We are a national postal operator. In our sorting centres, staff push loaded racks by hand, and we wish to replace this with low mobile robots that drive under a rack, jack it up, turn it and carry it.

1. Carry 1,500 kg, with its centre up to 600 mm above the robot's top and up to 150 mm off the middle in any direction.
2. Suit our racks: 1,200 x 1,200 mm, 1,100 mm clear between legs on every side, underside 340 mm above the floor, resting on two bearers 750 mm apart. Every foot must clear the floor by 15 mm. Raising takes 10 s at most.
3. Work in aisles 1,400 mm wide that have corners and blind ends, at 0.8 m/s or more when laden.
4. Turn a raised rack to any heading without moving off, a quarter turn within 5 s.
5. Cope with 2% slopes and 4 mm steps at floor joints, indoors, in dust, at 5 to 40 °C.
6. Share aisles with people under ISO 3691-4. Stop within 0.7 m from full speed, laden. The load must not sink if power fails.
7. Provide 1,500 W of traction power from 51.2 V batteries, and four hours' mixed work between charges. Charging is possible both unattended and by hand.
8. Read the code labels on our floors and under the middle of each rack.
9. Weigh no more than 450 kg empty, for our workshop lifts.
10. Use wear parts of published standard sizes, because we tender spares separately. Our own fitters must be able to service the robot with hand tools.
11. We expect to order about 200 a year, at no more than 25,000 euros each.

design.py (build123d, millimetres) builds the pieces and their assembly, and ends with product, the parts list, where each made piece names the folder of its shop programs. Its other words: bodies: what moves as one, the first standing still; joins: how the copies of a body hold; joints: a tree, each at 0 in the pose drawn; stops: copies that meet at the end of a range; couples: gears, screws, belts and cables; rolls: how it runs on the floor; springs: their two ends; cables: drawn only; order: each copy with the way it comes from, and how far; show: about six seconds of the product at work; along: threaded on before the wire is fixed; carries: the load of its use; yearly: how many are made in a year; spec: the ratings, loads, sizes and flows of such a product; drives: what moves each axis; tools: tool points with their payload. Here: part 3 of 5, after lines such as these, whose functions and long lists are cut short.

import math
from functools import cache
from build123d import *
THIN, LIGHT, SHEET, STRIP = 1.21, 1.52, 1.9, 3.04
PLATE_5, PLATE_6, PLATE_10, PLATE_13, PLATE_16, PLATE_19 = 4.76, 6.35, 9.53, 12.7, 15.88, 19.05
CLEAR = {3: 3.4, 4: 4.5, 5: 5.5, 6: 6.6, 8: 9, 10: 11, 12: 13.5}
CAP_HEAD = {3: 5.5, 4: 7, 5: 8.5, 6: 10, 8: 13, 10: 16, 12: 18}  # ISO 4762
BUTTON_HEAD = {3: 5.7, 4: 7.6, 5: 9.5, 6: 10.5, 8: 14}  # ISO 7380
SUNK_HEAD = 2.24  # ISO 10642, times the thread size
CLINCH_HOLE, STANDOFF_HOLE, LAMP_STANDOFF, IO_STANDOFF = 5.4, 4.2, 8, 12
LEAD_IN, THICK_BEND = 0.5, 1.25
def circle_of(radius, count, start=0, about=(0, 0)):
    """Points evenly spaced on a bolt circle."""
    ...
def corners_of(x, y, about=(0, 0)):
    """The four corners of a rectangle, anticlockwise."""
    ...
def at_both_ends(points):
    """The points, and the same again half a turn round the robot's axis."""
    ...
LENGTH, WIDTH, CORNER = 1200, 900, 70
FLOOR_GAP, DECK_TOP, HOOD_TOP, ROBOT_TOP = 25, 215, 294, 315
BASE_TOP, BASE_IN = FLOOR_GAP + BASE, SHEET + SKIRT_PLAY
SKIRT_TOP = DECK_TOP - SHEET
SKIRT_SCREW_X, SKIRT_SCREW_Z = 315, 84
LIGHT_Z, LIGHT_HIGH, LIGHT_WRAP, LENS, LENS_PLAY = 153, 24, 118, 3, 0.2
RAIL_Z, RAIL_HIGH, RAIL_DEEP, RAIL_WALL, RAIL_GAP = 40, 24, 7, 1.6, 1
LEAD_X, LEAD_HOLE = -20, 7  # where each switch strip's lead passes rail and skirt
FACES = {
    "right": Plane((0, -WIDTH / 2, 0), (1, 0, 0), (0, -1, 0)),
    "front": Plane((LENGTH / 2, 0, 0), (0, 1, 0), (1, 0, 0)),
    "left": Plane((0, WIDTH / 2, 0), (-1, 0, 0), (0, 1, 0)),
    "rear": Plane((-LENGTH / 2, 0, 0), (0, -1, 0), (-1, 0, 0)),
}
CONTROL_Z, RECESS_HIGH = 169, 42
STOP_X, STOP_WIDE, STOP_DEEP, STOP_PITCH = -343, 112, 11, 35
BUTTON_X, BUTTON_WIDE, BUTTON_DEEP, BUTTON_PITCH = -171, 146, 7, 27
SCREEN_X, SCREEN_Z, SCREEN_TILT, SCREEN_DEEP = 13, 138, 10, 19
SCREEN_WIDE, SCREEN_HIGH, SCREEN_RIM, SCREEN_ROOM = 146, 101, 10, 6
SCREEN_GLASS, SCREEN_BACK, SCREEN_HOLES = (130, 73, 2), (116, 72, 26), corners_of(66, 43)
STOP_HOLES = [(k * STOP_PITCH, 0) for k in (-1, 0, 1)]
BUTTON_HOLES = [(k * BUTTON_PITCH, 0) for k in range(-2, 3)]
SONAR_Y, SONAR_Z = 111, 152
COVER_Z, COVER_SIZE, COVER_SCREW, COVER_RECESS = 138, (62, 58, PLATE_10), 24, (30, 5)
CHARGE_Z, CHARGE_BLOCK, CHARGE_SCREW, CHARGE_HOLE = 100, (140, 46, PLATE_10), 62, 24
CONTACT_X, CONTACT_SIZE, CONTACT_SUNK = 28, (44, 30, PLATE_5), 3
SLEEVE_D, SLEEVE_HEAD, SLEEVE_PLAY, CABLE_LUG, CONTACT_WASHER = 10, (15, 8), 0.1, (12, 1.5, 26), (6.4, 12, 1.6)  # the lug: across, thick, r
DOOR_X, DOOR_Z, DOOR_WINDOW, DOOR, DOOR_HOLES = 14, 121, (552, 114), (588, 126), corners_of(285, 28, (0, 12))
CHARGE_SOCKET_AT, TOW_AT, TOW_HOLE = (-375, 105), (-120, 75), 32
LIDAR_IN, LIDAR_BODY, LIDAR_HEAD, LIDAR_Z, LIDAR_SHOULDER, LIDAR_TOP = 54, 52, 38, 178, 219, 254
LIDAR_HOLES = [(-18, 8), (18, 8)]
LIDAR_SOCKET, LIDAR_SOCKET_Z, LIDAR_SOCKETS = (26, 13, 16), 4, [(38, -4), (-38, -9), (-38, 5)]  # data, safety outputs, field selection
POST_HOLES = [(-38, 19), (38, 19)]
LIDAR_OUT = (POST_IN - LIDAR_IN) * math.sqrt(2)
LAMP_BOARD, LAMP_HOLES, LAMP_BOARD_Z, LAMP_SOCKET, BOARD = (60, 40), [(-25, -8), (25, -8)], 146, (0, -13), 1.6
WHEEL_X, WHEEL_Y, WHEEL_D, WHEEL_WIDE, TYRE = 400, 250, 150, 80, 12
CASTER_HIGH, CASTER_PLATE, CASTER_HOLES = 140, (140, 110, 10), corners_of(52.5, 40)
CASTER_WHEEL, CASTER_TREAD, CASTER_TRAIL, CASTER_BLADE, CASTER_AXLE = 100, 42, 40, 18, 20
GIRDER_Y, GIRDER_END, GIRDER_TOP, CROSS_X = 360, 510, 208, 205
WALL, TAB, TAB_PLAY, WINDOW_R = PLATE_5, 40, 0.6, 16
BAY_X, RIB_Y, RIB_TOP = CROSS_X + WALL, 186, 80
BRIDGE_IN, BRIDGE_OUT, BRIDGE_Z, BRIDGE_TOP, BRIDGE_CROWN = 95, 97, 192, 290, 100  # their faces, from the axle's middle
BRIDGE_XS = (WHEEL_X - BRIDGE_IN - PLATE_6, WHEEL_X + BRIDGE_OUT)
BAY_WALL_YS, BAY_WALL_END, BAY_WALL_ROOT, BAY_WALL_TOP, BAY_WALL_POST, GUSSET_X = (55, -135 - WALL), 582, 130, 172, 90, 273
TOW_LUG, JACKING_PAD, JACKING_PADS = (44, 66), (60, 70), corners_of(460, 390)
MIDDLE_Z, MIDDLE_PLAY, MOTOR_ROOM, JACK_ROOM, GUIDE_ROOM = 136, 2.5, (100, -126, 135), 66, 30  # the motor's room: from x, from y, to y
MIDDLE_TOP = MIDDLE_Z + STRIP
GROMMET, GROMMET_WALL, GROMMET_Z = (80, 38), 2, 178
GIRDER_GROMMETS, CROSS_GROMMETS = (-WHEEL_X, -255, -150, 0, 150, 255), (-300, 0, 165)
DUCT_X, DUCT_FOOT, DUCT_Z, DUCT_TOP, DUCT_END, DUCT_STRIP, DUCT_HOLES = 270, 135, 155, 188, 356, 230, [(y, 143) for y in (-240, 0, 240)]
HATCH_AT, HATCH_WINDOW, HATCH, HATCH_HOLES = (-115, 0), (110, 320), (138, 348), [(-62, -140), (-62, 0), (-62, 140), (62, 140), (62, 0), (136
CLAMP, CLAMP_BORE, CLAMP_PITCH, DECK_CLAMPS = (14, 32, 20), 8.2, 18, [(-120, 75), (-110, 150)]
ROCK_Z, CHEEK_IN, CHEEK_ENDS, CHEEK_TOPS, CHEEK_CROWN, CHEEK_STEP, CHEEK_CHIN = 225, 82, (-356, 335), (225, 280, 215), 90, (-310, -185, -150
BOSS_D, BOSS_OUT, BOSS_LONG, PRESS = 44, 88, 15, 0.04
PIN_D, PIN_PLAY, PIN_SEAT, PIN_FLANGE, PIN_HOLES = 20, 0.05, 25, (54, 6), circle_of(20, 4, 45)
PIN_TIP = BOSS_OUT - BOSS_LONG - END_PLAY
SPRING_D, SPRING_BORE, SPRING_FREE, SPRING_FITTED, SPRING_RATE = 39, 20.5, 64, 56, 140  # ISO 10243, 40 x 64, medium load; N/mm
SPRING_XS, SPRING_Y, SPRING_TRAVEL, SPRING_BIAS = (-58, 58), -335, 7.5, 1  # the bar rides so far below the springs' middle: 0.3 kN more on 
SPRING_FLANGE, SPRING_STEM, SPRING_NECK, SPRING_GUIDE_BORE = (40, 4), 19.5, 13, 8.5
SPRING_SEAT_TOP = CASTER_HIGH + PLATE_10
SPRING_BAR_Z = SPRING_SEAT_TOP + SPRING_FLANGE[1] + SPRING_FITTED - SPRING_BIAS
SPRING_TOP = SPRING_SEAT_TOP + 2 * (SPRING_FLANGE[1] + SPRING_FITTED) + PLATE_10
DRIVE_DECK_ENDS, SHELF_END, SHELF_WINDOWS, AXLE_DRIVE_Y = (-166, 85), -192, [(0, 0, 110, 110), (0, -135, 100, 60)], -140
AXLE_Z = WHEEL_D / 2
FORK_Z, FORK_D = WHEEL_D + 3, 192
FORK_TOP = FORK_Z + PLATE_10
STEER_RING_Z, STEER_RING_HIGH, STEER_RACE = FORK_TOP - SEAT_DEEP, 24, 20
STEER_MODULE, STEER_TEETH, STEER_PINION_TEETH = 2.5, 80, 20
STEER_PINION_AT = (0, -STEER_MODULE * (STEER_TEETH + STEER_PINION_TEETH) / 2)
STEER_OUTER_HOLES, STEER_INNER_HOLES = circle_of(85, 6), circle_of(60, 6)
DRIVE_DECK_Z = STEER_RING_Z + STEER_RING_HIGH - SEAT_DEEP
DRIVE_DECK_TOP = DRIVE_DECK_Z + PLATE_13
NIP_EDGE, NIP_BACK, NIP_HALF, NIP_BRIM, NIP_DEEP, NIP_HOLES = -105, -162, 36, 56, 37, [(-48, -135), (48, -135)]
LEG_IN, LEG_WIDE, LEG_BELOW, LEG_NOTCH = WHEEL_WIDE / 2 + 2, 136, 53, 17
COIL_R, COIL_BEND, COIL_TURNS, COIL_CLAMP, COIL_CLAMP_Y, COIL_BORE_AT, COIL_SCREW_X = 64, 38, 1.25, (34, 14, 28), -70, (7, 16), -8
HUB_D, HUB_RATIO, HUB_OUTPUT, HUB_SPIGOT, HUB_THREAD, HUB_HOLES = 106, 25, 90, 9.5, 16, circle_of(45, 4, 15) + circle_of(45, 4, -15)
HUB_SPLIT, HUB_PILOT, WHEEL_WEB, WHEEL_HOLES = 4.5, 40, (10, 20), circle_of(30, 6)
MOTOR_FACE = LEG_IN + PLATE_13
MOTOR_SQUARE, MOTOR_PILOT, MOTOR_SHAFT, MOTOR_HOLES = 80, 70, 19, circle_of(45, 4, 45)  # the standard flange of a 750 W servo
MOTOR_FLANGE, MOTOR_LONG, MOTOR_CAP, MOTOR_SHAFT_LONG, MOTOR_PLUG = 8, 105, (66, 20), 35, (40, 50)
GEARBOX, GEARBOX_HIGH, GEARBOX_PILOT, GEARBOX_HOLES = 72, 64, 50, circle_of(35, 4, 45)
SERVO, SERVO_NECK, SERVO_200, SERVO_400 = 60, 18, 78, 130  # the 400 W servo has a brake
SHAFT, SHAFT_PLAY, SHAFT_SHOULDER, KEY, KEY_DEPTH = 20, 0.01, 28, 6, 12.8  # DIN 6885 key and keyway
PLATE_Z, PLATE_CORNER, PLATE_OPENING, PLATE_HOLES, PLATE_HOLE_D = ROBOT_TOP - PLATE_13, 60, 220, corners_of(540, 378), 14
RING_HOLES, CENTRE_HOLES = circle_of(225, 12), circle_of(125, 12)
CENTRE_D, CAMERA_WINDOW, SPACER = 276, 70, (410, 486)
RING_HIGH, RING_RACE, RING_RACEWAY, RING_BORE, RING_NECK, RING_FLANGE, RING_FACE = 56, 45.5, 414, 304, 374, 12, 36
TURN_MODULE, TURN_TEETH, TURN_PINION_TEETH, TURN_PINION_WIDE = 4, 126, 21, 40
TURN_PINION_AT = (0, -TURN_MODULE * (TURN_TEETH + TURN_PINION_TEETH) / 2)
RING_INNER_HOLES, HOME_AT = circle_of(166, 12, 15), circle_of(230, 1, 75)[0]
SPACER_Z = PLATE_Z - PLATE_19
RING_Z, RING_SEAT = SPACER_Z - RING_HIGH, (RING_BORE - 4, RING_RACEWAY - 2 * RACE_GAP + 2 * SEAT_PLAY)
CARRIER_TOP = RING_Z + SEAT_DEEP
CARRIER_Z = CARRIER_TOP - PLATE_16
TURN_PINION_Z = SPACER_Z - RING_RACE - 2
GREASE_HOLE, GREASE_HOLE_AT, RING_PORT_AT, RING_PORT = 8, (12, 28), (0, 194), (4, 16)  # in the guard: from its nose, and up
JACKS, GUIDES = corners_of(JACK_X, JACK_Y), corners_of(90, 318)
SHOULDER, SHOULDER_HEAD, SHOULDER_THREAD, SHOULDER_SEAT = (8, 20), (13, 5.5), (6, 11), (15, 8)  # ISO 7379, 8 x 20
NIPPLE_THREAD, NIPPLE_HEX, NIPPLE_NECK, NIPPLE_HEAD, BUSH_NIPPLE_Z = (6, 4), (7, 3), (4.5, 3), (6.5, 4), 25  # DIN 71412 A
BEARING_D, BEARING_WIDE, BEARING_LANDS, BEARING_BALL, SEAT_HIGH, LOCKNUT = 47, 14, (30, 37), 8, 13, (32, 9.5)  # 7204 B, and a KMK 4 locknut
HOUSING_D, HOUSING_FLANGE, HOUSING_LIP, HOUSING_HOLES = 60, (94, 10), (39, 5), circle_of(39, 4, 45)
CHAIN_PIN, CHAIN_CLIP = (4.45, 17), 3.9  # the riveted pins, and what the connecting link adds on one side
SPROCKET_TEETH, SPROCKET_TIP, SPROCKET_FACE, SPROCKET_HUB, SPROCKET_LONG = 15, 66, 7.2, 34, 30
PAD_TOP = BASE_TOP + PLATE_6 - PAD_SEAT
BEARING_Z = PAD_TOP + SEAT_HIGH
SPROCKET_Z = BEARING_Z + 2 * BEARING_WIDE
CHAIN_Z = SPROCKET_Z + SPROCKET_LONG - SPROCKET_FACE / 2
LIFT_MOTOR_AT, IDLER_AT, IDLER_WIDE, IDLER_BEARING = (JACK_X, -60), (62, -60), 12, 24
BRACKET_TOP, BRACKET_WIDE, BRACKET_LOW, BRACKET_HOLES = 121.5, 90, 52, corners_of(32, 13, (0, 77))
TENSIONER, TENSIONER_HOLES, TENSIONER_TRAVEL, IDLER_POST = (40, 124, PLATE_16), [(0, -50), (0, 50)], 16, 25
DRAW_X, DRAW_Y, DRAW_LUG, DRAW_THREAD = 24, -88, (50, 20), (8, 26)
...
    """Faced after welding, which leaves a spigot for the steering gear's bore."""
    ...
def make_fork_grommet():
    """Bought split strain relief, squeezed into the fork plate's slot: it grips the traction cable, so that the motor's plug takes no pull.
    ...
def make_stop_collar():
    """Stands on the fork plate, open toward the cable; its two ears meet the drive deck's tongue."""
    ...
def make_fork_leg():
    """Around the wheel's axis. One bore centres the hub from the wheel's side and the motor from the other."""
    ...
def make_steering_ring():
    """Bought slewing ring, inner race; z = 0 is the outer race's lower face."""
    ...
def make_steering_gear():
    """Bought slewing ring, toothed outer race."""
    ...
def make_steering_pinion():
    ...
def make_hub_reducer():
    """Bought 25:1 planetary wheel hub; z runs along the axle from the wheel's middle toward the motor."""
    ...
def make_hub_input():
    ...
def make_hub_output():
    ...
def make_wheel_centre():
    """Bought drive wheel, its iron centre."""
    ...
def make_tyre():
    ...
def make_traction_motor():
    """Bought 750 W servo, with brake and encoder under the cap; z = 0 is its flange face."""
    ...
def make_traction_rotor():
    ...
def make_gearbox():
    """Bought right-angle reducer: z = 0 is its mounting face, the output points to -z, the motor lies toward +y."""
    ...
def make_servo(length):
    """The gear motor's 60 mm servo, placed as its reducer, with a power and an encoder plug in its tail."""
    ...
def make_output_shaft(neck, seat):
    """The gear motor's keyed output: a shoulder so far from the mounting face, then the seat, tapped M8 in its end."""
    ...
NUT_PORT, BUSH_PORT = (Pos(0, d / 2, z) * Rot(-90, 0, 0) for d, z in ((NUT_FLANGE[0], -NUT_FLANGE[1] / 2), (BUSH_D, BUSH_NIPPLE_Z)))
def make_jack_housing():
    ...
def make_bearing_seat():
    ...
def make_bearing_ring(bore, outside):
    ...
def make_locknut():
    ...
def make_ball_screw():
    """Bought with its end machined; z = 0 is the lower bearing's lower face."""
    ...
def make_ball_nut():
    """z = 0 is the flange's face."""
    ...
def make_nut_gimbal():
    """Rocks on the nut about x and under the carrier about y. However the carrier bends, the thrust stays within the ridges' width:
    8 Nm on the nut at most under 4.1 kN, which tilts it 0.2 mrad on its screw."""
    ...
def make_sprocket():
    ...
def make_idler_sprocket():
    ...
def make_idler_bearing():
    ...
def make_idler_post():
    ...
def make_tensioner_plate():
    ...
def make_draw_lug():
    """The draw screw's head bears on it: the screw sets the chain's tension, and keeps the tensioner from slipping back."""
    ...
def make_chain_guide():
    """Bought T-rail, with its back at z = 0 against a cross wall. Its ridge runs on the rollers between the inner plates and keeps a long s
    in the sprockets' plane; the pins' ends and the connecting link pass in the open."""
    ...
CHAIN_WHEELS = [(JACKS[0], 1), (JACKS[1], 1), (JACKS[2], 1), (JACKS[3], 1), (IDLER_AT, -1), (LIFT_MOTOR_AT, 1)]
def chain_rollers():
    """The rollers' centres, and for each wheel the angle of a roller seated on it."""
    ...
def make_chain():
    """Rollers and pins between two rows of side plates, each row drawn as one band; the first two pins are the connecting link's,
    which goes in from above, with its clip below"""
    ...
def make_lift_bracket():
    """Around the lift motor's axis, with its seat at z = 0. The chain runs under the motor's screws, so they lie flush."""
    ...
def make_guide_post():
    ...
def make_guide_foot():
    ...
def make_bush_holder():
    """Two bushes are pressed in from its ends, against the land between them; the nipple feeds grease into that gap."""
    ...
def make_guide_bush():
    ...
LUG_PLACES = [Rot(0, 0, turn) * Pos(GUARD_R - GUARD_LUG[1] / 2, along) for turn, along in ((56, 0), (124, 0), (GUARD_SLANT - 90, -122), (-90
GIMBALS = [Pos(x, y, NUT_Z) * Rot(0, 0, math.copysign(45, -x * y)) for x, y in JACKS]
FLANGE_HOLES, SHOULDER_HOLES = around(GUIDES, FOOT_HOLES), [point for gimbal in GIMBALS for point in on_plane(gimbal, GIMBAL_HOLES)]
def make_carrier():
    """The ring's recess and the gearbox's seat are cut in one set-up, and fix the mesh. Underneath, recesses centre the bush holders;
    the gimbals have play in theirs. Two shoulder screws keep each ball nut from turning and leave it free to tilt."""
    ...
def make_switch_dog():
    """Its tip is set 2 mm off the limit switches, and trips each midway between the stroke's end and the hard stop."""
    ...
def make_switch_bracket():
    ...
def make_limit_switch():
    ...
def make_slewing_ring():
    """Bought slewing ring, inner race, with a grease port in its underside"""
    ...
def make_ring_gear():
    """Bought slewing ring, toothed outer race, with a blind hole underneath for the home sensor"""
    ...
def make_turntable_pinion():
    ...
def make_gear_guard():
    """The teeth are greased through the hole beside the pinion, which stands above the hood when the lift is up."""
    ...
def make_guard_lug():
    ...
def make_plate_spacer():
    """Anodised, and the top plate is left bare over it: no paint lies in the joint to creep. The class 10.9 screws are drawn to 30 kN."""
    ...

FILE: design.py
def make_top_plate():
    with BuildPart() as plate:
        with BuildSketch():
            RectangleRounded(LENGTH, WIDTH, PLATE_CORNER)
            Circle(PLATE_OPENING / 2, mode=Mode.SUBTRACT)
        extrude(amount=PLATE_13)
        holes(PLATE_HOLES, PLATE_HOLE_D)
        sunk_holes(RING_HOLES, 10, Plane.XY.offset(PLATE_13))
        sunk_holes(CENTRE_HOLES, 5, Plane.XY.offset(PLATE_13))
    return plate.part


def make_centre_ring():
    with BuildPart() as centre:
        revolve(section_of([(CENTRE_D, PLATE_16)], [(PLATE_OPENING, PLATE_16)], lead=0))
        holes(CENTRE_HOLES, 5)
    return centre.part


def make_centre_cover():
    with BuildPart() as cover:
        revolve(section_of([(CENTRE_D, STRIP)], [(CAMERA_WINDOW, STRIP)], lead=0))
        holes(CENTRE_HOLES[::3], CLEAR[5])
    return cover.part


# ---------------------------------------------------------------- batteries, electrics and controls


def battery_sockets():
    """For the management lead, plus and minus; the pack socket has a set on either side."""
    z = PACK_SOCKET_Z + PACK_SOCKET[2] - 8
    return [[Pos(k * TERMINAL_PITCH, side * PACK_SOCKET[1] / 2, z) * Rot(-90 * side, 0, 0) for k in (-1, 0, 1)] for side in (1, -1)]


def make_pack_socket():
    """Bought blind-mate socket, mouth down; z = 0 is its flange's underside. Its insert floats 2 mm each way, and is drawn as one with the shell"""
    with BuildPart() as socket:
        with Locations((0, 0, PACK_SOCKET_Z)):
            Box(*PACK_SOCKET, align=ON_FLOOR)
            Box(PACK_PLUG[0] + 2 * PACK_PLAY, PACK_PLUG[1] + 2 * PACK_PLAY, FLOOR_GAP + BATTERY[2] + PACK_PLUG[2] - PACK_SHELF_Z - PACK_SOCKET_Z, align=ON_FLOOR, mode=Mode.SUBTRACT)
        chamfer(socket.faces().sort_by(Axis.Z)[0].inner_wires()[0].edges(), PACK_LEAD_IN)
        with Locations(*[(0, side * (PACK_FLANGE[0] + PACK_SOCKET[1]) / 4) for side in (-1, 1)]):
            Box(PACK_SOCKET[0], (PACK_FLANGE[0] - PACK_SOCKET[1]) / 2, PACK_FLANGE[1], align=ON_FLOOR)
        holes(PACK_HOLES, CLEAR[4])
    return socket.part


PACK_BACK = BRIDGE_XS[0] - BATTERY_AT[0] - PACK_PLUG_AT[0] - STRIP
PACK_LINE = [(-PACK_BRACKET[0], -STRIP / 2), (PACK_BACK + STRIP / 2, -STRIP / 2), (PACK_BACK + STRIP / 2, PACK_BRACKET[2])]
PACK_WINDOW = (PACK_SOCKET[0] + 1, PACK_SOCKET[1] + 1)


def make_pack_bracket():
    """Screwed to an inner bridge; its shelf, at z = 0, holds the socket over the pack's plug."""
    with BuildPart() as bracket:
        extrude(Plane.XZ * bent_strip(PACK_LINE, STRIP), amount=PACK_BRACKET[1] / 2, both=True)
        Box(*PACK_WINDOW, 4 * STRIP, mode=Mode.SUBTRACT)
        holes(PACK_HOLES, 4)
        with Locations(*[Plane.YZ * Pos(y, z) for y, z in PACK_BRACKET_HOLES]):
            Hole(CLEAR[6] / 2)
    return bracket.part


def make_battery():
    with BuildPart() as pack:
        Box(*BATTERY, align=ON_FLOOR)
        fillet(pack.edges().filter_by(Axis.Z), 6)
        with Locations(*[(0, side * BATTERY[1] / 2, BATTERY_GRIP_Z) for side in (-1, 1)]):
            Box(*BATTERY_GRIP, mode=Mode.SUBTRACT)  # a grip for each hand
        with Locations((*PACK_PLUG_AT, BATTERY[2])):
            Box(*PACK_PLUG, align=ON_FLOOR)
        chamfer(pack.edges().group_by(Axis.Z)[-1], PACK_LEAD_IN)
        holes(BATTERY_INSERTS, 6, 0, INSERT_DEEP)
    return pack.part


def make_battery_tray():
    """Carries a pack and is screwed under the base plate, so that the pack is changed from below, with the covers on and the robot jacked up.
    The window leads the pack within 3 mm, and its plug finds the socket from 5 mm off: no lead is handled."""
    with BuildPart() as tray:
        with BuildSketch():
            RectangleRounded(*BATTERY_TRAY, 10)
        extrude(amount=STRIP)
        holes(BATTERY_TRAY_HOLES + BATTERY_INSERTS, CLEAR[6])
    return tray.part


def unit_holes(name):
    """Two screws hold each bought unit: on a diagonal if it is wide."""
    length, width = UNITS[name][:2]
    return at_both_ends([((length + UNIT_EAR) / 2, width / 2 - 8 if width > 50 else 0)])


def unit_sockets(name, edge):
    """The mouths of the sockets on one edge or on the face of a bought unit, with z pointing out of them."""
    length, width, height, edges = UNITS[name]
    count, pitch, *rows = edges[edge]
    if edge == "face":
        return [Pos((k - (count - 1) / 2) * pitch, y, height + SOCKET_HIGH) for k in range(count) for y in rows]
    turn = {"top": 0, "bottom": 180}[edge]
    return [Rot(0, 0, turn) * Pos((k - (count - 1) / 2) * pitch, width / 2 + SOCKET_HIGH, z) * Rot(-90, 0, 0) for k in range(count) for z in rows or [min(SOCKET_Z, height - 10)]]


def pole_ends(name):
    """Where a unit of the main rail has a pair of screw terminals: toward each of its neighbours."""
    return [side * (UNITS[name][0] + POLE[0]) / 2 for side, units in ((-1, MAIN_RAIL[1:]), (1, MAIN_RAIL[:-1])) if name in units]


def unit_poles(name):
    return [(x, side * POLE_Y) for x in pole_ends(name) for side in (1, -1)]


def make_unit(name):
    length, width, height, edges = UNITS[name]
    with BuildPart() as unit:
        Box(length + 2 * UNIT_EAR, width, UNIT_FLANGE, align=ON_FLOOR)
        Box(length, width, height, align=ON_FLOOR)
        if name == "Servo drive":
            with Locations(*[(0, y * width / 16, height) for y in (-7, -5, -3, 3, 5, 7)]):
                Box(length, width / 16, 12, mode=Mode.SUBTRACT)  # cooling fins
        if name == "Isolator":  # its handle stands in a shroud that reaches the door
            revolve(section_of([SHROUD], [(SHROUD[0] - 4, SHROUD[1])], z=height))
            with BuildSketch(Plane.XY.offset(height)):
                SlotOverall(SHROUD[0] - 16, 10, rotation=90)
            extrude(amount=SHROUD[1])
        for edge, (_, pitch, *_) in edges.items():
            with Locations(*unit_sockets(name, edge)):
                Box(min(pitch - 1, 16), 14, SOCKET_HIGH, align=(Align.CENTER, Align.CENTER, Align.MAX))
        for x in pole_ends(name):
            with Locations((x, 0)):
                Box(POLE[0], 2 * POLE_Y + POLE[1], POLE[2], align=ON_FLOOR)
                Box(POLE[0], *POLE_BARRIER, align=ON_FLOOR)
            holes([(x, POLE_Y), (x, -POLE_Y)], POLE_THREAD[0], POLE[2], POLE_THREAD[1])
        holes(unit_holes(name), CLEAR[4])
    return unit.part


def make_bus_link():
    """Joins one pole of two neighbours on the main rail. Its screws face the side door, so each unit comes out alone."""
    with BuildPart() as bar:
        with BuildSketch():
            RectangleRounded(LINK_PITCH + POLE[0] - 1, POLE[1], 3)
        extrude(amount=STRIP)
        holes(circle_of(LINK_PITCH / 2, 2), CLEAR[6])
    return bar.part


def make_power_tray():
    with BuildPart() as tray:
        with BuildSketch():
            RectangleRounded(*TRAY, 6)
        extrude(amount=PLATE_5)
        holes(TRAY_HOLES, CLEAR[4])
        holes([point for name, x in POWER_TRAY.items() for point in around([(x, 0)], unit_holes(name))], 4)
    return tray.part


PANEL_LINE = [(PANEL[2], STRIP / 2), (STRIP / 2, STRIP / 2), (STRIP / 2, PANEL[1])]


def make_control_panel():
    """Carries the IO board; its back lies at y = 0. Two screws from above hold its foot, and it lifts out behind the push buttons."""
    with BuildPart() as panel:
        extrude(Plane.YZ * bent_strip(PANEL_LINE, STRIP, THICK_BEND), amount=PANEL[0] / 2, both=True)
        holes(PANEL_HOLES, CLEAR[4])
        with Locations(*[Plane.XZ * Pos(x, z) for x, z in around([IO_AT], IO_HOLES)]):
            Hole(STANDOFF_HOLE / 2)
    return panel.part


def bare_board(size, fixings):
    with BuildPart() as board:
        Box(*size, BOARD, align=ON_FLOOR)
        holes(fixings, 3.2)
    return board.part


def make_io_board():
    return bare_board(IO_BOARD, IO_HOLES)


def make_lamp_board():
    return bare_board(LAMP_BOARD, LAMP_HOLES)

def make_lidar():
    with BuildPart() as lidar:
        with BuildSketch():
            RectangleRounded(LIDAR_BODY, LIDAR_BODY, 5)
        extrude(amount=LIDAR_SHOULDER - LIDAR_Z)
        revolve(section_of([(LIDAR_HEAD + 3, 10), (LIDAR_HEAD - 1, LIDAR_TOP - LIDAR_SHOULDER - 16), (LIDAR_HEAD, 8)], lead=1.5, z=LIDAR_SHOULDER - LIDAR_Z - 2))
        with Locations(*[(x - math.copysign(LIDAR_SOCKET[0] - LIDAR_SOCKET[1], x) / 2, y, LIDAR_SOCKET_Z) for x, y in LIDAR_SOCKETS]):
            Box(*LIDAR_SOCKET, align=ON_FLOOR)
        holes(LIDAR_HOLES, 4, 0, 8)
    return lidar.part


def make_camera():
    """Code reader with a ring light; z = 0 is its flange's free face, with an angled socket on it, and the lens looks along z."""
    with BuildPart() as camera:
        Box(CAMERA_FLANGE[0], CAMERA[1], CAMERA_FLANGE[1], align=ON_FLOOR)
        Box(*CAMERA, align=ON_FLOOR)
        revolve(section_of([(CAMERA_LENS[0], 6)], [(0, 4), (CAMERA_LENS[1], 2)], z=CAMERA[2] - 2))
        revolve(section_of([CAMERA_SOCKET], z=-CAMERA_SOCKET[1], lead=0))
        holes(CAMERA_HOLES, CLEAR[4])
    return camera.part


def make_rack_camera():
    """A reader of the same size with a wide-angle lens; its socket is left out."""
    with BuildPart() as camera:
        Box(CAMERA_FLANGE[0], CAMERA[1], CAMERA_FLANGE[1], align=ON_FLOOR)
        Box(*CAMERA, align=ON_FLOOR)
        revolve(section_of([(CAMERA_LENS[0] + 16, 26)], [(0, 22), (CAMERA_LENS[1] + 8, 4)], lead=2, z=CAMERA[2] - 2))
        holes(CAMERA_HOLES, CLEAR[4])
    return camera.part


# Panel fittings: thread, depth behind the panel's face, steps in front of it
FITTINGS = {
    "Stop button": (22, 44, [(28, 6), (18, 6), (31, 11)]),
    "Selector": (22, 44, [(29, 8), (24, 3)]),
    "Key switch": (22, 44, [(29, 8), (22, 3)]),
    "Push button": (19, 34, [(22, 2), (15, 1.2)]),
    "Sonar": (30, 34, [(36, 7), (24, 2)]),
    "Sounder": (22, 44, [(29, 12)]),
    "Antenna": (22, 12, [(30, 4), (20, 30)]),  # a quarter wave long: it stands 21 out of the skirt, inside the bumper's outline
    "Service socket": (22, 30, [(28, 4)]),
    "Charge socket": (30, 34, [(38, 10), (34, 6)]),
    "Home sensor": (12, 45, []),
    "Chain sensor": (30, 40, []),
}
FITTING_PITCH, NUT_HIGH = {12: 1, 19: 1, 22: 1.5, 30: 1.5}, 4
GRIPS = {"Selector": 8, "Key switch": 6}  # how thick the knob and the key's bow are


def make_fitting(name):
    """Round panel fitting; z = 0 is the panel's face."""
    thread, behind, steps = FITTINGS[name]
    with BuildPart() as fitting:
        revolve(section_of([(thread, behind), *steps], lead=0.8 if behind < 40 else 2, z=-behind))
        if name in GRIPS:
            with BuildSketch(Plane.XY.offset(steps[0][1])):
                SlotOverall(steps[1][0], GRIPS[name], rotation=60)
            extrude(amount=12)
    return fitting.part


def make_panel_nut(thread):
    with BuildPart() as nut:
        with BuildSketch():
            RegularPolygon(thread / 2 + (1.5 if thread == 19 else 2.5), 6, major_radius=False, rotation=30)
            Circle(thread / 2, mode=Mode.SUBTRACT)
        extrude(amount=NUT_HIGH)
    return nut.part


def make_touchscreen():
    with BuildPart() as screen:
        with BuildSketch():
            RectangleRounded(SCREEN_WIDE, SCREEN_HIGH, 3)
        extrude(amount=SCREEN_RIM)
        Box(*SCREEN_BACK, align=(Align.CENTER, Align.CENTER, Align.MAX))
        with Locations((0, 0, SCREEN_RIM)):
            Box(*SCREEN_GLASS[:2], 2 * (SCREEN_GLASS[2] + 1), mode=Mode.SUBTRACT)
        holes(SCREEN_HOLES, 4, 0, 6)
    return screen.part


def make_screen_glass():
    with BuildPart() as glass:
        Box(*SCREEN_GLASS, align=ON_FLOOR)
    return glass.part


# ---------------------------------------------------------------- standard parts


def hex_socket(size, top, depth):
    with BuildSketch(mode=Mode.PRIVATE) as socket:
        RegularPolygon(size / 2, 6, major_radius=False)
    extrude(Pos(0, 0, top) * socket.sketch, amount=-depth, mode=Mode.SUBTRACT)


@cache
def make_screw(standard, size, length):
    """Socket screw with a cap, button or countersunk head."""
    shank = [(0, -length), (size / 2 - 0.5, -length), (size / 2, -length + 0.5)]
    with BuildPart() as screw:
        with BuildSketch(Plane.XZ):
            if standard == "ISO4762":
                r, top = CAP_HEAD[size] / 2, size
                Polygon(*shank, (size / 2, 0), (r, 0), (r, 0.9 * top), (r - 0.1 * top, top), (0, top), align=None)
            elif standard == "ISO7380":
                r, top = BUTTON_HEAD[size] / 2, 0.55 * size
                Polygon(*shank, (size / 2, 0), (r, 0), (r, 0.15 * top), (0.85 * r, 0.55 * top), (0.55 * r, top), (0, top), align=None)
            else:
                r, top = SUNK_HEAD * size / 2, 0
                Polygon(*shank, (size / 2, size / 2 - r), (r, 0), (0, 0), align=None)
        revolve()
        hex_socket((0.8 if standard == "ISO4762" else 0.62) * size, top, 0.4 * size)
    return screw.part


def make_hex_screw(size, length, across, high):
    with BuildPart() as screw:
        with BuildSketch():
            RegularPolygon(across / 2, 6, major_radius=False)
        extrude(amount=high)
        revolve(section_of([(size, length + 1)], z=-length))
    return screw.part


def make_shoulder_screw():
    """z = 0 is the shoulder, which is tightened on the work."""
    with BuildPart() as screw:
        revolve(section_of([SHOULDER_THREAD, SHOULDER, SHOULDER_HEAD], lead=0.2, z=-SHOULDER_THREAD[1]))
        hex_socket(4, SHOULDER[1] + SHOULDER_HEAD[1], 3)
    return screw.part


def make_grease_nipple():
    with BuildPart() as nipple:
        with BuildSketch():
            RegularPolygon(NIPPLE_HEX[0] / 2, 6, major_radius=False)
        extrude(amount=NIPPLE_HEX[1])
        revolve(section_of([(NIPPLE_THREAD[0], NIPPLE_THREAD[1] + NIPPLE_HEX[1]), NIPPLE_NECK, NIPPLE_HEAD], z=-NIPPLE_THREAD[1]))
    return nipple.part


def make_plain(outside, inside=(), z=0, lead=0):
    """Small grommet, washer, clinch nut or standoff."""
    with BuildPart() as part:
        revolve(section_of(outside, inside, lead, z))
    return part.part


def make_nut(size, across, high):
    with BuildPart() as nut:
        with BuildSketch():
            RegularPolygon(across / 2, 6, major_radius=False)
            Circle(size / 2, mode=Mode.SUBTRACT)
        extrude(amount=high)
    return nut.part


# ---------------------------------------------------------------- where things stand

FLIP = Rot(180, 0, 0)


def spots(points, z=0, turn=Location()):
    return [Pos(x, y, z) * turn for x, y in points]


def each(outer, inner):
    """Every inner place within every outer one."""
    return [a * b for a in outer for b in (inner if isinstance(inner, list) else [inner])]


def up(z):
    return Pos(0, 0, z)


def copies(places, piece):
    return [place * piece for place in places]


RIGHT, FRONT, LEFT, REAR = (plane.location for plane in FACES.values())
GIRDERS = each(ENDS, Plane.XZ.offset(-GIRDER_Y - WALL).location)
CROSS_WALLS = each(ENDS, Plane.YZ.offset(CROSS_X).location)
BRIDGES = each(ENDS, [Plane.YZ.offset(x).location for x in BRIDGE_XS])
BAY_WALLS = each(ENDS, [Plane.XZ.offset(-y - WALL).location for y in BAY_WALL_YS])
DUCT_SCREWS = each(CROSS_WALLS, spots(DUCT_HOLES, WALL + LIGHT))
CHAIN_GUIDES = [CROSS_WALLS[k] * Pos(side * CHAIN_GUIDE_Y, CHAIN_Z) for k, side in ((0, 1), (1, 1), (1, -1))]
CHAIN_GUIDE_SCREWS = each(CHAIN_GUIDES, spots(CHAIN_GUIDE_HOLES, WALL))
CHAIN_SENSOR = Pos(*CHAIN_SENSOR_AT, CHAIN_Z + CHAIN_PIN[1] / 2 + CHAIN_CLIP + SENSOR_GAP) * FLIP  # clear of the connecting link, either way up
AXLE_FRAMES = each(ENDS, Pos(WHEEL_X, 0))
CHEEKS = each(AXLE_FRAMES, [Plane.YZ.offset(x).location for x in (-CHEEK_IN - WALL, CHEEK_IN)])
PIVOTS = each(AXLE_FRAMES, [up(ROCK_Z) * Rot(0, 90 * side, 0) for side in (-1, 1)])
PINS = [pivot * up(PIN_TIP + k % 2 * (BRIDGE_OUT - BRIDGE_IN)) for k, pivot in enumerate(PIVOTS)]
PIN_SCREWS = each(PINS, spots(PIN_HOLES, PIN_LONG + PIN_FLANGE[1]))
PIVOT_CAPS = each(PINS[::2], FLIP)
SPRING_AXES = [(x, SPRING_Y) for x in SPRING_XS]
SPRING_GUIDES = each(AXLE_FRAMES, spots(SPRING_AXES, SPRING_SEAT_TOP) + spots(SPRING_AXES, SPRING_TOP, FLIP))  # on each axle two below, then two above
AXLE_SPRINGS = {  # their fitted length, and the places of their ends on the guides
    "Lower spring": (SPRING_FITTED - SPRING_BIAS, each(AXLE_FRAMES, spots(SPRING_AXES, SPRING_SEAT_TOP + SPRING_FLANGE[1]))),
    "Upper spring": (SPRING_FITTED + SPRING_BIAS, each(AXLE_FRAMES, spots(SPRING_AXES, SPRING_TOP - SPRING_FLANGE[1], FLIP))),
}
RIBS = each(ENDS, Plane.XZ.offset(-RIB_Y - WALL).location)
GROMMETS = each(GIRDERS, spots([(x, GROMMET_Z) for x in GIRDER_GROMMETS])) + each(CROSS_WALLS, spots([(y, GROMMET_Z) for y in CROSS_GROMMETS]))
CASTERS = spots(at_both_ends([(WHEEL_X, -WHEEL_Y)]))
CASTER_WHEELS = each(CASTERS, [Pos(-CASTER_TRAIL, side * CASTER_BLADE / 2, CASTER_WHEEL / 2) * Rot(-90 * side, 0, 0) * up(0.2) for side in (1, -1)])
MODULES = each(ENDS, Pos(WHEEL_X, WHEEL_Y))
AXLES = each(MODULES, up(AXLE_Z) * Plane.XZ.location)
STEER_MOTORS = each(MODULES, Pos(*STEER_PINION_AT, DRIVE_DECK_TOP) * Rot(0, 0, 180))
STEER_PINIONS = each(MODULES, Pos(*STEER_PINION_AT) * Rot(0, 0, 180 / STEER_PINION_TEETH))
COIL_CLAMPS = each(MODULES, Pos(COIL_R - COIL_BORE_AT[0], COIL_CLAMP_Y, DRIVE_DECK_TOP))
CLAMPS = spots(DECK_CLAMPS, MIDDLE_TOP)
*JACK_AXES, IDLER_AXIS, LIFT_AXIS = [Pos(*centre) * Rot(0, 0, angle) for (centre, _), angle in zip(CHAIN_WHEELS, chain_rollers()[1])]
BEARINGS = each(spots(JACKS), [up(BEARING_Z), up(BEARING_Z + BEARING_WIDE)])
NUTS, HOLDERS = each(ENDS, spots(JACKS[:2], NUT_Z)), each(ENDS, spots(GUIDES[:2], FLANGE_Z - BUSH_LONG))
BUSHES = each(HOLDERS, [up(0), up(BUSH_LONG - GUIDE_BUSH[1])])
NIPPLES = [*each(NUTS, NUT_PORT), *each(HOLDERS, BUSH_PORT), Pos(*RING_PORT_AT, CARRIER_Z) * FLIP]  # reached over the girders with the lift up
LIFT_MOTOR = Pos(*LIFT_MOTOR_AT, BRACKET_TOP)
TURN_MOTOR = Pos(*TURN_PINION_AT, CARRIER_Z) * Rot(0, 180, 0)
TURN_PINION = Pos(*TURN_PINION_AT) * Rot(0, 0, 90)
WASHERS = [
    *each(STEER_PINIONS, up(STEER_RING_Z) * FLIP),
    LIFT_AXIS * up(SPROCKET_Z) * FLIP,
    TURN_PINION * up(TURN_PINION_Z + TURN_PINION_WIDE),
    *spots(GUIDES, GUIDE_TOP),
]
SWITCH_PLATE = Plane((CROSS_X, SWITCH_Y, SWITCH_BRACKET_Z), (0, -1, 0), (-1, 0, 0)).location
SWITCHES = each([SWITCH_PLATE], spots([(0, z - SWITCH_BRACKET_Z) for z in SWITCH_HEIGHTS], PLATE_5))
HOME_SENSOR = Pos(*HOME_AT, SPACER_Z - RING_RACE - SENSOR_GAP)
FLOOR_CAMERA = up(MIDDLE_Z) * Rot(0, 0, 90) * FLIP
FRAME_NUTS = spots(FLOOR_CAMERA_HOLES, MIDDLE_TOP) + spots(DECK_CLAMPS, MIDDLE_Z, FLIP)
BATTERY_BAYS = each(ENDS, Pos(*BATTERY_AT, FLOOR_GAP))
PACK_SOCKETS = each(BATTERY_BAYS, Pos(*PACK_PLUG_AT, PACK_SHELF_Z - FLOOR_GAP))
PACK_BRACKET_SCREWS = each(PACK_SOCKETS, [Pos(PACK_BACK, y, z) * Rot(0, -90, 0) for y, z in PACK_BRACKET_HOLES])
DRIVE_PLACES = each(AXLE_FRAMES, Pos(0, AXLE_DRIVE_Y, DRIVE_DECK_Z + WALL))
TRAY_PLACE = LEFT * Pos(DOOR_X, TRAY_Z, GIRDER_Y + WALL - WIDTH / 2)
UNIT_PLACES = {name: TRAY_PLACE * Pos(x, 0, PLATE_5) for name, x in POWER_TRAY.items()} | BAY_PLACES
BUS_LINKS = [UNIT_PLACES[name] * Pos(x + LINK_PITCH / 2, y, POLE[2]) for name in MAIN_RAIL for x, y in unit_poles(name) if x > 0]
IO_PLACE = PANEL_PLACE * Plane((0, IO_STANDOFF, 0), (-1, 0, 0), (0, 1, 0)).location * Pos(*IO_AT)
LAMPS = each(DIAGONALS, Plane((0, LAMP_STANDOFF - STRIP, LAMP_BOARD_Z - BASE_TOP), (-1, 0, 0), (0, 1, 0)).location)
LIDARS = each(DIAGONALS[:2], Pos(0, LIDAR_OUT, LIDAR_Z - BASE_TOP))
STOP_TRAYS = each([RIGHT, LEFT], Pos(STOP_X, CONTROL_Z, -SHEET - STOP_DEEP))
STOP_SEATS = each(STOP_TRAYS, spots(STOP_HOLES))
BUTTON_TRAY = RIGHT * Pos(BUTTON_X, CONTROL_Z, -SHEET - BUTTON_DEEP)
BUTTONS = each([BUTTON_TRAY], spots(BUTTON_HOLES))
SCREEN = RIGHT * Pos(SCREEN_X, SCREEN_Z, -SHEET) * Rot(-SCREEN_TILT, 0, 0) * up(-SCREEN_DEEP)
SONARS = each([REAR, FRONT], spots([(-SONAR_Y, SONAR_Z), (SONAR_Y, SONAR_Z)]))
SERVICE, CHARGER = REAR * Pos(0, COVER_Z), FRONT * Pos(0, CHARGE_Z)
CONTACTS = each([CHARGER], spots([(-CONTACT_X, 0), (CONTACT_X, 0)]))
CABLE_LUGS = each(CONTACTS, up(-SLEEVE_HEAD[1] - SLEEVE_PLAY) * Rot(0, 180, 0))
CHARGE_SOCKET, DOOR_PLACE = LEFT * Pos(*CHARGE_SOCKET_AT), LEFT * Pos(DOOR_X, DOOR_Z)
DOOR_SCREWS = each([DOOR_PLACE], spots(DOOR_HOLES))
SKIRT_SCREWS = each([RIGHT, LEFT], spots([(side * SKIRT_SCREW_X, SKIRT_SCREW_Z) for side in (-1, 1)]))
COVER_SCREWS = each([SERVICE], spots([(-COVER_SCREW, 0), (COVER_SCREW, 0)])) + each([CHARGER], spots([(-CHARGE_SCREW, 0), (CHARGE_SCREW, 0)]))
CLINCH_NUTS = spots(DECK_HOLES, SKIRT_TOP - SHEET, FLIP) + each(RAIL_SCREW_PLACES + COVER_SCREWS + DOOR_SCREWS, up(-SHEET) * FLIP)
LENSES = [Pos(x, y, LIGHT_Z) * Rot(0, 0, 90 * k) for k, (x, y) in enumerate(corners_of(LENGTH / 2 - CORNER, WIDTH / 2 - CORNER))]
CENTRE_Z = PLATE_Z - PLATE_16


if __name__ == "__main__":
    cap = lambda size, length: make_screw("ISO4762", size, length)
    button = lambda size, length: make_screw("ISO7380", size, length)
    sunk = lambda size, length: make_screw("ISO10642", size, length)
    unit = lambda name: UNIT_PLACES[name] * make_unit(name)
    springs = lambda name: copies(AXLE_SPRINGS[name][1], make_axle_spring(AXLE_SPRINGS[name][0]))
    gearbox, brake_servo, sprocket = make_gearbox(), make_servo(SERVO_400), make_sprocket()
    clinch_nut = make_plain([(CLINCH_HOLE, 0.9), (7.9, 2)], [(4, 2.9)], z=-0.9)
    assembly = Compound(children=[
        up(FLOOR_GAP) * make_base_plate(),  # Base plate-1
        *copies(GIRDERS, make_girder()),  # Girder
        *copies(CROSS_WALLS, make_cross_wall()),  # Cross wall
        *copies(BAY_WALLS, make_bay_wall()),  # Bay wall
        *copies(BRIDGES, make_bridge()),  # Bridge
        *copies(each(AXLE_FRAMES, up(CASTER_HIGH)), make_spring_seat()),  # Spring seat
        *copies(RIBS, make_base_rib()),  # Base rib
        *copies(each(ENDS, up(BASE_TOP)), make_lift_pad()),  # Lift pad
        *copies(spots(JACKING_PADS, FLOOR_GAP - PLATE_6), make_jacking_pad()),  # Jacking pad
        Plane.YZ.location * Pos(TOW_AT[0], BASE_TOP, BAY_WALL_END) * make_tow_lug(),  # Tow lug-1
        Plane.YZ.location * Pos(DRAW_Y, 0, DRAW_X) * make_draw_lug(),  # Draw lug-1
        *copies([up(MIDDLE_Z - PLATE_10) * lug for lug in DECK_LUG_PLACES], make_deck_lug()),  # Deck lug
        up(MIDDLE_Z) * make_middle_deck(),  # Middle deck-1
        *copies(spots(MIDDLE_HOLES, MIDDLE_TOP), button(8, 12)),  # Middle deck screw
        *copies(FRAME_NUTS, clinch_nut),  # Frame nut
        *copies(ENDS, make_cable_duct()),  # Cable duct
        *copies(DUCT_SCREWS, button(4, 6)),  # Duct screw
        *copies(GROMMETS, make_grommet()),  # Grommet
        *copies(CLAMPS, make_cable_clamp()),  # Cable clamp
        *copies(each(CLAMPS, up(CLAMP[2])), cap(4, 25)),  # Clamp screw
        Pos(*HATCH_AT, FLOOR_GAP - LIGHT) * make_hatch(),  # Hatch-1
        *copies(spots(around([HATCH_AT], HATCH_HOLES), FLOOR_GAP - LIGHT, FLIP), button(4, 8)),  # Hatch screw
        up(FLOOR_GAP - LENS) * make_floor_pane(),  # Floor pane-1
        *copies(spots(PANE_HOLES, FLOOR_GAP - LENS, FLIP), button(4, 10)),  # Pane screw
        *copies(CASTERS, make_caster_plate()),  # Caster plate
        *copies(CASTERS, make_caster_fork()),  # Caster fork
        *copies(CASTER_WHEELS, make_caster_wheel()),  # Caster wheel
        *copies(each(CASTERS, spots(CASTER_HOLES, CASTER_HIGH - CASTER_PLATE[2], FLIP)), cap(10, 20)),  # Caster screw

        *copies(CHEEKS, make_axle_cheek()),  # Axle cheek
        *copies(each(MODULES, up(DRIVE_DECK_Z)), make_drive_deck()),  # Drive deck
        *copies(each(AXLE_FRAMES, up(DRIVE_DECK_Z)), make_axle_shelf()),  # Axle shelf
        *copies(each(CASTERS, up(CASTER_HIGH)), make_caster_deck()),  # Caster deck
        *copies(each(PIVOTS, up(BOSS_OUT - BOSS_LONG)), make_axle_boss()),  # Axle boss
        *copies(each(PIVOTS, up(BOSS_OUT - BOSS_LONG)), make_pivot_bush()),  # Pivot bush
        *copies(PINS, make_pivot_pin()),  # Pivot pin
        *copies(each(AXLE_FRAMES, Pos(0, SPRING_Y, SPRING_BAR_Z)), make_spring_bar()),  # Spring bar
        *copies(SPRING_GUIDES, make_spring_guide()),  # Spring guide
        *springs("Lower spring"),  # Lower spring
        *springs("Upper spring"),  # Upper spring
        *copies(each(AXLE_FRAMES, spots(SPRING_AXES, SPRING_TOP)), cap(8, 150)),  # Spring screw
        *copies(PIN_SCREWS, button(6, 12)),  # Pin screw
        *copies(COIL_CLAMPS, make_coil_clamp()),  # Coil clamp
        *copies(each(COIL_CLAMPS, Pos(COIL_SCREW_X, 0, COIL_CLAMP[2])), cap(4, 35)),  # Coil clamp screw
        *copies(each(MODULES, up(STEER_RING_Z)), make_steering_ring()),  # Steering ring
        *copies(each(MODULES, up(STEER_RING_Z)), make_steering_gear()),  # Steering gear
        *copies(each(MODULES, spots(STEER_INNER_HOLES, DRIVE_DECK_TOP)), cap(8, 30)),  # Steering ring screw
        *copies(STEER_MOTORS, gearbox),  # Steering gearbox
        *copies(STEER_MOTORS, make_servo(SERVO_200)),  # Steering servo
        *copies(each(STEER_PINIONS, up(DRIVE_DECK_TOP)), make_output_shaft(DRIVE_DECK_TOP - STEER_RING_Z - STEER_RACE, STEER_RACE)),  # Steering shaft
        *copies(each(STEER_MOTORS, spots(GEARBOX_HOLES, -PLATE_13, FLIP)), sunk(6, 25)),  # Steering motor screw
        *copies(each(STEER_PINIONS, up(STEER_RING_Z)), make_steering_pinion()),  # Steering pinion
        *copies(each(MODULES, up(DRIVE_DECK_Z)), make_pinion_guard()),  # Pinion guard
        *copies(each(MODULES, spots(NIP_HOLES, DRIVE_DECK_Z - LIGHT, FLIP)), button(4, 8)),  # Pinion guard screw
        *copies(each(MODULES, up(FORK_Z)), make_fork_plate()),  # Fork plate
        *copies(each(AXLES, up(LEG_IN)), make_fork_leg()),  # Fork leg
        *copies(each(MODULES, up(FORK_TOP)), make_stop_collar()),  # Stop collar
        *copies(each(MODULES, up(FORK_Z)), make_fork_grommet()),  # Fork grommet
        *copies(each(MODULES, spots(STEER_OUTER_HOLES, FORK_Z, FLIP)), cap(8, 25)),  # Fork screw
        *copies(AXLES, make_hub_reducer()),  # Hub reducer
        *copies(AXLES, make_hub_input()),  # Hub input
        *copies(AXLES, make_hub_output()),  # Hub output
        *copies(each(AXLES, spots(HUB_HOLES, MOTOR_FACE)), sunk(6, 25)),  # Hub screw
        *copies(AXLES, make_wheel_centre()),  # Wheel centre
        *copies(AXLES, make_tyre()),  # Tyre
        *copies(each(AXLES, spots(WHEEL_HOLES, -WHEEL_WEB[1], FLIP)), cap(8, 20)),  # Wheel screw
        *copies(each(AXLES, up(MOTOR_FACE)), make_traction_motor()),  # Traction motor
        *copies(each(AXLES, up(MOTOR_FACE)), make_traction_rotor()),  # Traction rotor

        *copies(each(AXLES, spots(MOTOR_HOLES, MOTOR_FACE + MOTOR_FLANGE)), cap(6, 16)),  # Traction motor screw
        *copies(WASHERS + PIVOT_CAPS, make_end_washer()),  # End washer
        *copies(each(WASHERS, up(PLATE_5)), button(8, 16)),  # End screw
        *copies(each(PIVOT_CAPS, up(PLATE_5)), make_hex_screw(8, 16, 13, 5.3)),  # Pivot screw

        *copies(spots(JACKS, PAD_TOP), make_jack_housing()),  # Jack housing
        *copies(spots(JACKS, PAD_TOP), make_bearing_seat()),  # Bearing seat
        *copies(BEARINGS, make_bearing_ring(BEARING_LANDS[1], BEARING_D)),  # Bearing outer ring
        *copies(BEARINGS, make_bearing_ring(SHAFT, BEARING_LANDS[0])),  # Bearing inner ring
        *copies(spots(JACKS, BEARING_Z - LOCKNUT[1]), make_locknut()),  # Locknut
        *copies(each(JACK_AXES, up(BEARING_Z)), make_ball_screw()),  # Ball screw
        *copies(NUTS, make_ball_nut()),  # Ball nut
        *copies(GIMBALS, make_nut_gimbal()),  # Nut gimbal
        *copies(each([*JACK_AXES, LIFT_AXIS], up(SPROCKET_Z)), sprocket),  # Sprocket
        *copies(spots(around(JACKS, HOUSING_HOLES), FLOOR_GAP, FLIP), button(6, 20)),  # Jack screw
        up(CHAIN_Z) * make_chain(),  # Chain-1
        *copies(CHAIN_GUIDES, make_chain_guide()),  # Chain guide
        *copies(CHAIN_GUIDE_SCREWS, button(5, 16)),  # Chain guide screw
        CHAIN_SENSOR * make_fitting("Chain sensor"),  # Chain sensor-1
        *copies([Pos(*CHAIN_SENSOR_AT, z) for z in (MIDDLE_Z - NUT_HIGH, MIDDLE_TOP)], make_panel_nut(30)),  # Chain sensor nut
        Pos(*IDLER_AT, BASE_TOP) * make_tensioner_plate(),  # Tensioner plate-1
        *copies(spots(around([IDLER_AT], TENSIONER_HOLES), FLOOR_GAP, FLIP), button(6, 20)),  # Tensioner screw
        Pos(DRAW_X, DRAW_Y, BASE_TOP + TENSIONER[2] / 2) * Rot(0, -90, 0) * cap(8, 35),  # Draw screw-1
        Pos(*IDLER_AT, BASE_TOP + TENSIONER[2]) * make_idler_post(),  # Idler post-1
        Pos(*IDLER_AT, CHAIN_Z) * make_idler_bearing(),  # Idler bearing-1
        IDLER_AXIS * up(CHAIN_Z) * make_idler_sprocket(),  # Idler sprocket-1
        Pos(*IDLER_AT, CHAIN_Z + IDLER_WIDE / 2) * cap(12, 75),  # Idler screw-1
        LIFT_MOTOR * make_lift_bracket(),  # Lift bracket-1
        *copies([Pos(BAY_X, LIFT_MOTOR_AT[1] + y, z) * Rot(0, 90, 0) for y, z in BRACKET_HOLES], cap(6, 12)),  # Bracket screw
        LIFT_MOTOR * gearbox,  # Lift gearbox-1
        LIFT_MOTOR * brake_servo,  # Lift servo-1
        LIFT_AXIS * up(BRACKET_TOP) * make_output_shaft(BRACKET_TOP - SPROCKET_Z - SPROCKET_LONG, SPROCKET_LONG),  # Lift shaft-1
        *copies(each([LIFT_MOTOR], spots(GEARBOX_HOLES, -PLATE_6, FLIP)), sunk(6, 16)),  # Lift motor screw
        *copies(spots(GUIDES, PAD_TOP), make_guide_foot()),  # Guide foot
        *copies(spots(GUIDES, PAD_TOP), make_guide_post()),  # Guide post
        *copies(spots(around(GUIDES, FOOT_HOLES), FLOOR_GAP, FLIP), button(6, 20)),  # Foot screw
        *copies(spots(GUIDES, FLOOR_GAP, FLIP), button(8, 20)),  # Guide screw
        SWITCH_PLATE * make_switch_bracket(),  # Switch bracket-1
        *copies(each([SWITCH_PLATE], spots(SWITCH_BRACKET_HOLES, PLATE_5)), button(4, 10)),  # Switch bracket screw
        *copies(SWITCHES, make_limit_switch()),  # Limit switch
        *copies(each(SWITCHES, spots(SWITCH_HOLES, SWITCH_SIZE[2])), button(3, 12)),  # Switch screw

        up(CARRIER_Z) * make_carrier(),  # Carrier-1
        Pos(*DOG_AT, CARRIER_Z - DOG[2]) * make_switch_dog(),  # Switch dog-1
        *copies(spots(around([DOG_AT], DOG_HOLES), CARRIER_Z - DOG[2], FLIP), cap(4, 12)),  # Dog screw
        *copies(HOLDERS, make_bush_holder()),  # Bush holder
        *copies(BUSHES, make_guide_bush()),  # Guide bush
        *copies(spots(around(GUIDES, FOOT_HOLES), CARRIER_TOP - COUNTERBORE[1]), cap(6, 20)),  # Bush screw
        *copies(spots(SHOULDER_HOLES, NUT_Z), make_shoulder_screw()),  # Nut screw
        *copies(NIPPLES, make_grease_nipple()),  # Grease nipple
        TURN_MOTOR * gearbox,  # Turntable gearbox-1
        TURN_MOTOR * brake_servo,  # Turntable servo-1
        TURN_PINION * up(CARRIER_Z) * FLIP * make_output_shaft(TURN_PINION_Z - CARRIER_Z, TURN_PINION_WIDE),  # Turntable shaft-1
        *copies(spots(around([TURN_PINION_AT], GEARBOX_HOLES), CARRIER_TOP), sunk(6, 25)),  # Turntable motor screw
        TURN_PINION * up(TURN_PINION_Z) * make_turntable_pinion(),  # Turntable pinion-1
        up(CARRIER_TOP) * make_gear_guard(),  # Gear guard-1
        *copies(each(LUG_PLACES, up(CARRIER_TOP)), make_guard_lug()),  # Guard lug
        *copies(each(LUG_PLACES, up(CARRIER_TOP + STRIP)), button(6, 12)),  # Guard screw
        HOME_SENSOR * make_fitting("Home sensor"),  # Home sensor-1
        Pos(*HOME_AT, CARRIER_Z - NUT_HIGH) * make_panel_nut(12),  # Home sensor nut-1
        up(CARRIER_TOP) * make_rack_camera(),  # Rack camera-1
        FLOOR_CAMERA * make_camera(),  # Floor camera-1
        *copies(each([up(CARRIER_TOP), FLOOR_CAMERA], spots(CAMERA_HOLES, CAMERA_FLANGE[1])), cap(4, 10)),  # Camera screw
        up(RING_Z) * make_slewing_ring(),  # Slewing ring-1
        *copies(spots(RING_INNER_HOLES, RING_Z + RING_FLANGE), cap(10, 25)),  # Slewing ring screw
        up(RING_Z) * make_ring_gear(),  # Ring gear-1
        up(SPACER_Z) * make_plate_spacer(),  # Plate spacer-1
        up(PLATE_Z) * make_top_plate(),  # Top plate-1
        *copies(spots(RING_HOLES, ROBOT_TOP), sunk(10, 50)),  # Plate screw
        up(CENTRE_Z) * make_centre_ring(),  # Centre ring-1
        *copies(spots(CENTRE_HOLES, ROBOT_TOP), sunk(5, 20)),  # Centre screw
        up(CENTRE_Z - STRIP) * make_centre_cover(),  # Centre cover-1
        *copies(spots(CENTRE_HOLES[::3], CENTRE_Z - STRIP, FLIP), button(5, 10)),  # Centre cover screw

        *copies(each(BATTERY_BAYS, up(-STRIP)), make_battery_tray()),  # Battery tray
        *copies(BATTERY_BAYS, make_battery()),  # Battery
        *copies(each(BATTERY_BAYS, spots(BATTERY_INSERTS, -STRIP, FLIP)), button(6, 12)),  # Pack screw
        *copies(each(BATTERY_BAYS, spots(BATTERY_TRAY_HOLES, -STRIP, FLIP)), button(6, 8)),  # Battery tray screw
        *copies(PACK_SOCKETS, make_pack_bracket()),  # Pack bracket
        *copies(PACK_BRACKET_SCREWS, button(6, 10)),  # Pack bracket screw
        *copies(PACK_SOCKETS, make_pack_socket()),  # Pack socket
        *copies(each(PACK_SOCKETS, spots(PACK_HOLES, PACK_FLANGE[1])), button(4, 8)),  # Pack socket screw
        TRAY_PLACE * make_power_tray(),  # Power tray-1
        *copies(each([TRAY_PLACE], spots(TRAY_HOLES, PLATE_5)), button(4, 10)),  # Tray screw
        PANEL_PLACE * make_control_panel(),  # Control panel-1
        *copies(each([PANEL_PLACE], spots(PANEL_HOLES, STRIP)), cap(4, 8)),  # Panel screw
        *copies(DRIVE_PLACES, make_unit("Servo drive")),  # Servo drive
        *copies(each(DRIVE_PLACES, spots(unit_holes("Servo drive"), UNIT_FLANGE)), cap(4, 10)),  # Drive screw
        unit("Isolator"),  # Isolator-1
        unit("Fuse box"),  # Fuse box-1
        unit("Contactor"),  # Contactor-1
        unit("Charge relay"),  # Charge relay-1
        unit("Distribution block"),  # Distribution block-1
        *copies(BUS_LINKS, make_bus_link()),  # Bus link
        *copies(each(BUS_LINKS, spots(circle_of(LINK_PITCH / 2, 2), STRIP)), cap(6, 12)),  # Link screw
        unit("Lift drive"),  # Lift drive-1
        unit("Converter"),  # Converter-1
        unit("Safety relay"),  # Safety relay-1
        unit("Controller"),  # Controller-1
        unit("Radio"),  # Radio-1
        *copies([place * spot for name, place in UNIT_PLACES.items() for spot in spots(unit_holes(name), UNIT_FLANGE)], cap(4, 8)),  # Unit screw
        *copies(each([IO_PLACE], spots(IO_HOLES, -IO_STANDOFF)), make_plain([(STANDOFF_HOLE, IO_STANDOFF)], [(3, IO_STANDOFF)])),  # Board standoff
        IO_PLACE * make_io_board(),  # IO board-1
        *copies(DIAGONALS, make_corner_post()),  # Corner post
        *copies(each(DIAGONALS, spots(POST_HOLES, STRIP)), button(6, 8)),  # Corner screw
        *copies(each(LAMPS, spots(LAMP_HOLES, -LAMP_STANDOFF)), make_plain([(STANDOFF_HOLE, LAMP_STANDOFF)], [(3, LAMP_STANDOFF)])),  # Lamp standoff
        *copies(LAMPS, make_lamp_board()),  # Lamp board
        *copies(each(LAMPS, spots(LAMP_HOLES, BOARD)) + each([IO_PLACE], spots(IO_HOLES, BOARD)), button(3, 6)),  # Board screw
        *copies(LIDARS, make_lidar()),  # Lidar
        *copies(each(LIDARS, spots(LIDAR_HOLES, -STRIP, FLIP)), cap(4, 10)),  # Lidar screw

        make_near_skirt(),  # Near skirt-1
        make_far_skirt(),  # Far skirt-1
        *copies(SKIRT_TAB_PLACES, make_skirt_tab()),  # Skirt tab
        *copies(SKIRT_SCREWS, button(6, 8)),  # Skirt screw
        *copies(spots(SKIRT_TAB_HOLES, FLOOR_GAP, FLIP), button(6, 12)),  # Tab screw
        DOOR_PLACE * make_side_door(),  # Side door-1
        *copies(each(DOOR_SCREWS, up(SHEET)), button(4, 6)),  # Door screw
        CHARGE_SOCKET * make_fitting("Charge socket"),  # Charge socket-1
        CHARGE_SOCKET * up(-SHEET - NUT_HIGH) * make_panel_nut(30),  # Socket nut-1
        *copies(CLINCH_NUTS, clinch_nut),  # Clinch nut
        *copies(LENSES, make_lens()),  # Lens
        *copies(STOP_TRAYS, make_stop_tray()),  # Stop tray
        BUTTON_TRAY * make_button_tray(),  # Button tray-1
        SCREEN * make_screen_tray(),  # Screen tray-1
        *copies(STOP_SEATS[::3], make_fitting("Stop button")),  # Stop button
        STOP_SEATS[1] * make_fitting("Selector"),  # Selector-1
        STOP_SEATS[2] * make_fitting("Key switch"),  # Key switch-1
        STOP_SEATS[4] * make_fitting("Sounder"),  # Sounder-1
        STOP_SEATS[5] * make_fitting("Antenna"),  # Antenna-1
        SERVICE * make_fitting("Service socket"),  # Service socket-1
        *copies(each(STOP_SEATS, up(-THIN - NUT_HIGH)) + [SERVICE * up(-SHEET - NUT_HIGH)], make_panel_nut(22)),  # Fitting nut
        *copies(BUTTONS, make_fitting("Push button")),  # Push button
        *copies(each(BUTTONS, up(-THIN - NUT_HIGH)), make_panel_nut(19)),  # Button nut
        *copies(SONARS, make_fitting("Sonar")),  # Sonar
        *copies(each(SONARS, up(-SHEET - NUT_HIGH)), make_panel_nut(30)),  # Sonar nut
        SCREEN * make_touchscreen(),  # Touchscreen-1
        SCREEN * up(SCREEN_RIM - SCREEN_GLASS[2] - 1) * make_screen_glass(),  # Screen glass-1
        *copies(each([SCREEN], spots(SCREEN_HOLES, -THIN, FLIP)), cap(4, 6)),  # Screen screw
        SERVICE * make_service_cover(),  # Service cover-1
        CHARGER * make_charge_block(),  # Charge block-1
        *copies(each(COVER_SCREWS, up(PLATE_10)), sunk(4, 16)),  # Cover screw
        *copies(each(CONTACTS, up(CHARGE_BLOCK[2] - CONTACT_SUNK)), make_charge_contact()),  # Charge contact
        *copies(each(CONTACTS, up(CHARGE_BLOCK[2] - CONTACT_SUNK + CONTACT_SIZE[2])), sunk(6, 30)),  # Contact screw
        *copies(each(CONTACTS, up(-SLEEVE_HEAD[1] - SLEEVE_PLAY)), make_contact_sleeve()),  # Contact sleeve
        *copies(CABLE_LUGS, make_cable_lug()),  # Cable lug
        *copies(each(CABLE_LUGS, up(CABLE_LUG[1])), make_plain([CONTACT_WASHER[1:]], [CONTACT_WASHER[::2]])),  # Contact washer
        *copies(each(CABLE_LUGS, up(CABLE_LUG[1] + CONTACT_WASHER[2])), make_nut(6, 10, 5.2)),  # Contact nut
        *copies(each(ENDS, up(RAIL_Z)), make_bumper_rail()),  # Bumper rail
        *copies(each(RAIL_SCREW_PLACES, up(RAIL_WALL)), button(4, 6)),  # Rail screw
        *copies(LEAD_PLACES, make_plain([(9, 1), (LEAD_HOLE, SHEET + RAIL_WALL), (9, 1)], [(4.2, SHEET + RAIL_WALL + 2)], z=-SHEET - 1)),  # Lead grommet
        *copies(each(ENDS, up(RAIL_Z)), make_bumper()),  # Bumper
        *copies(each(ENDS, up(SKIRT_TOP)), make_deck()),  # Deck
        up(HOOD_TOP - SHEET) * Rot(0, 180, 0) * make_hood(),  # Hood-1
        up(HOOD_TOP - SHEET) * FLIP * make_far_hood(),  # Far hood-1
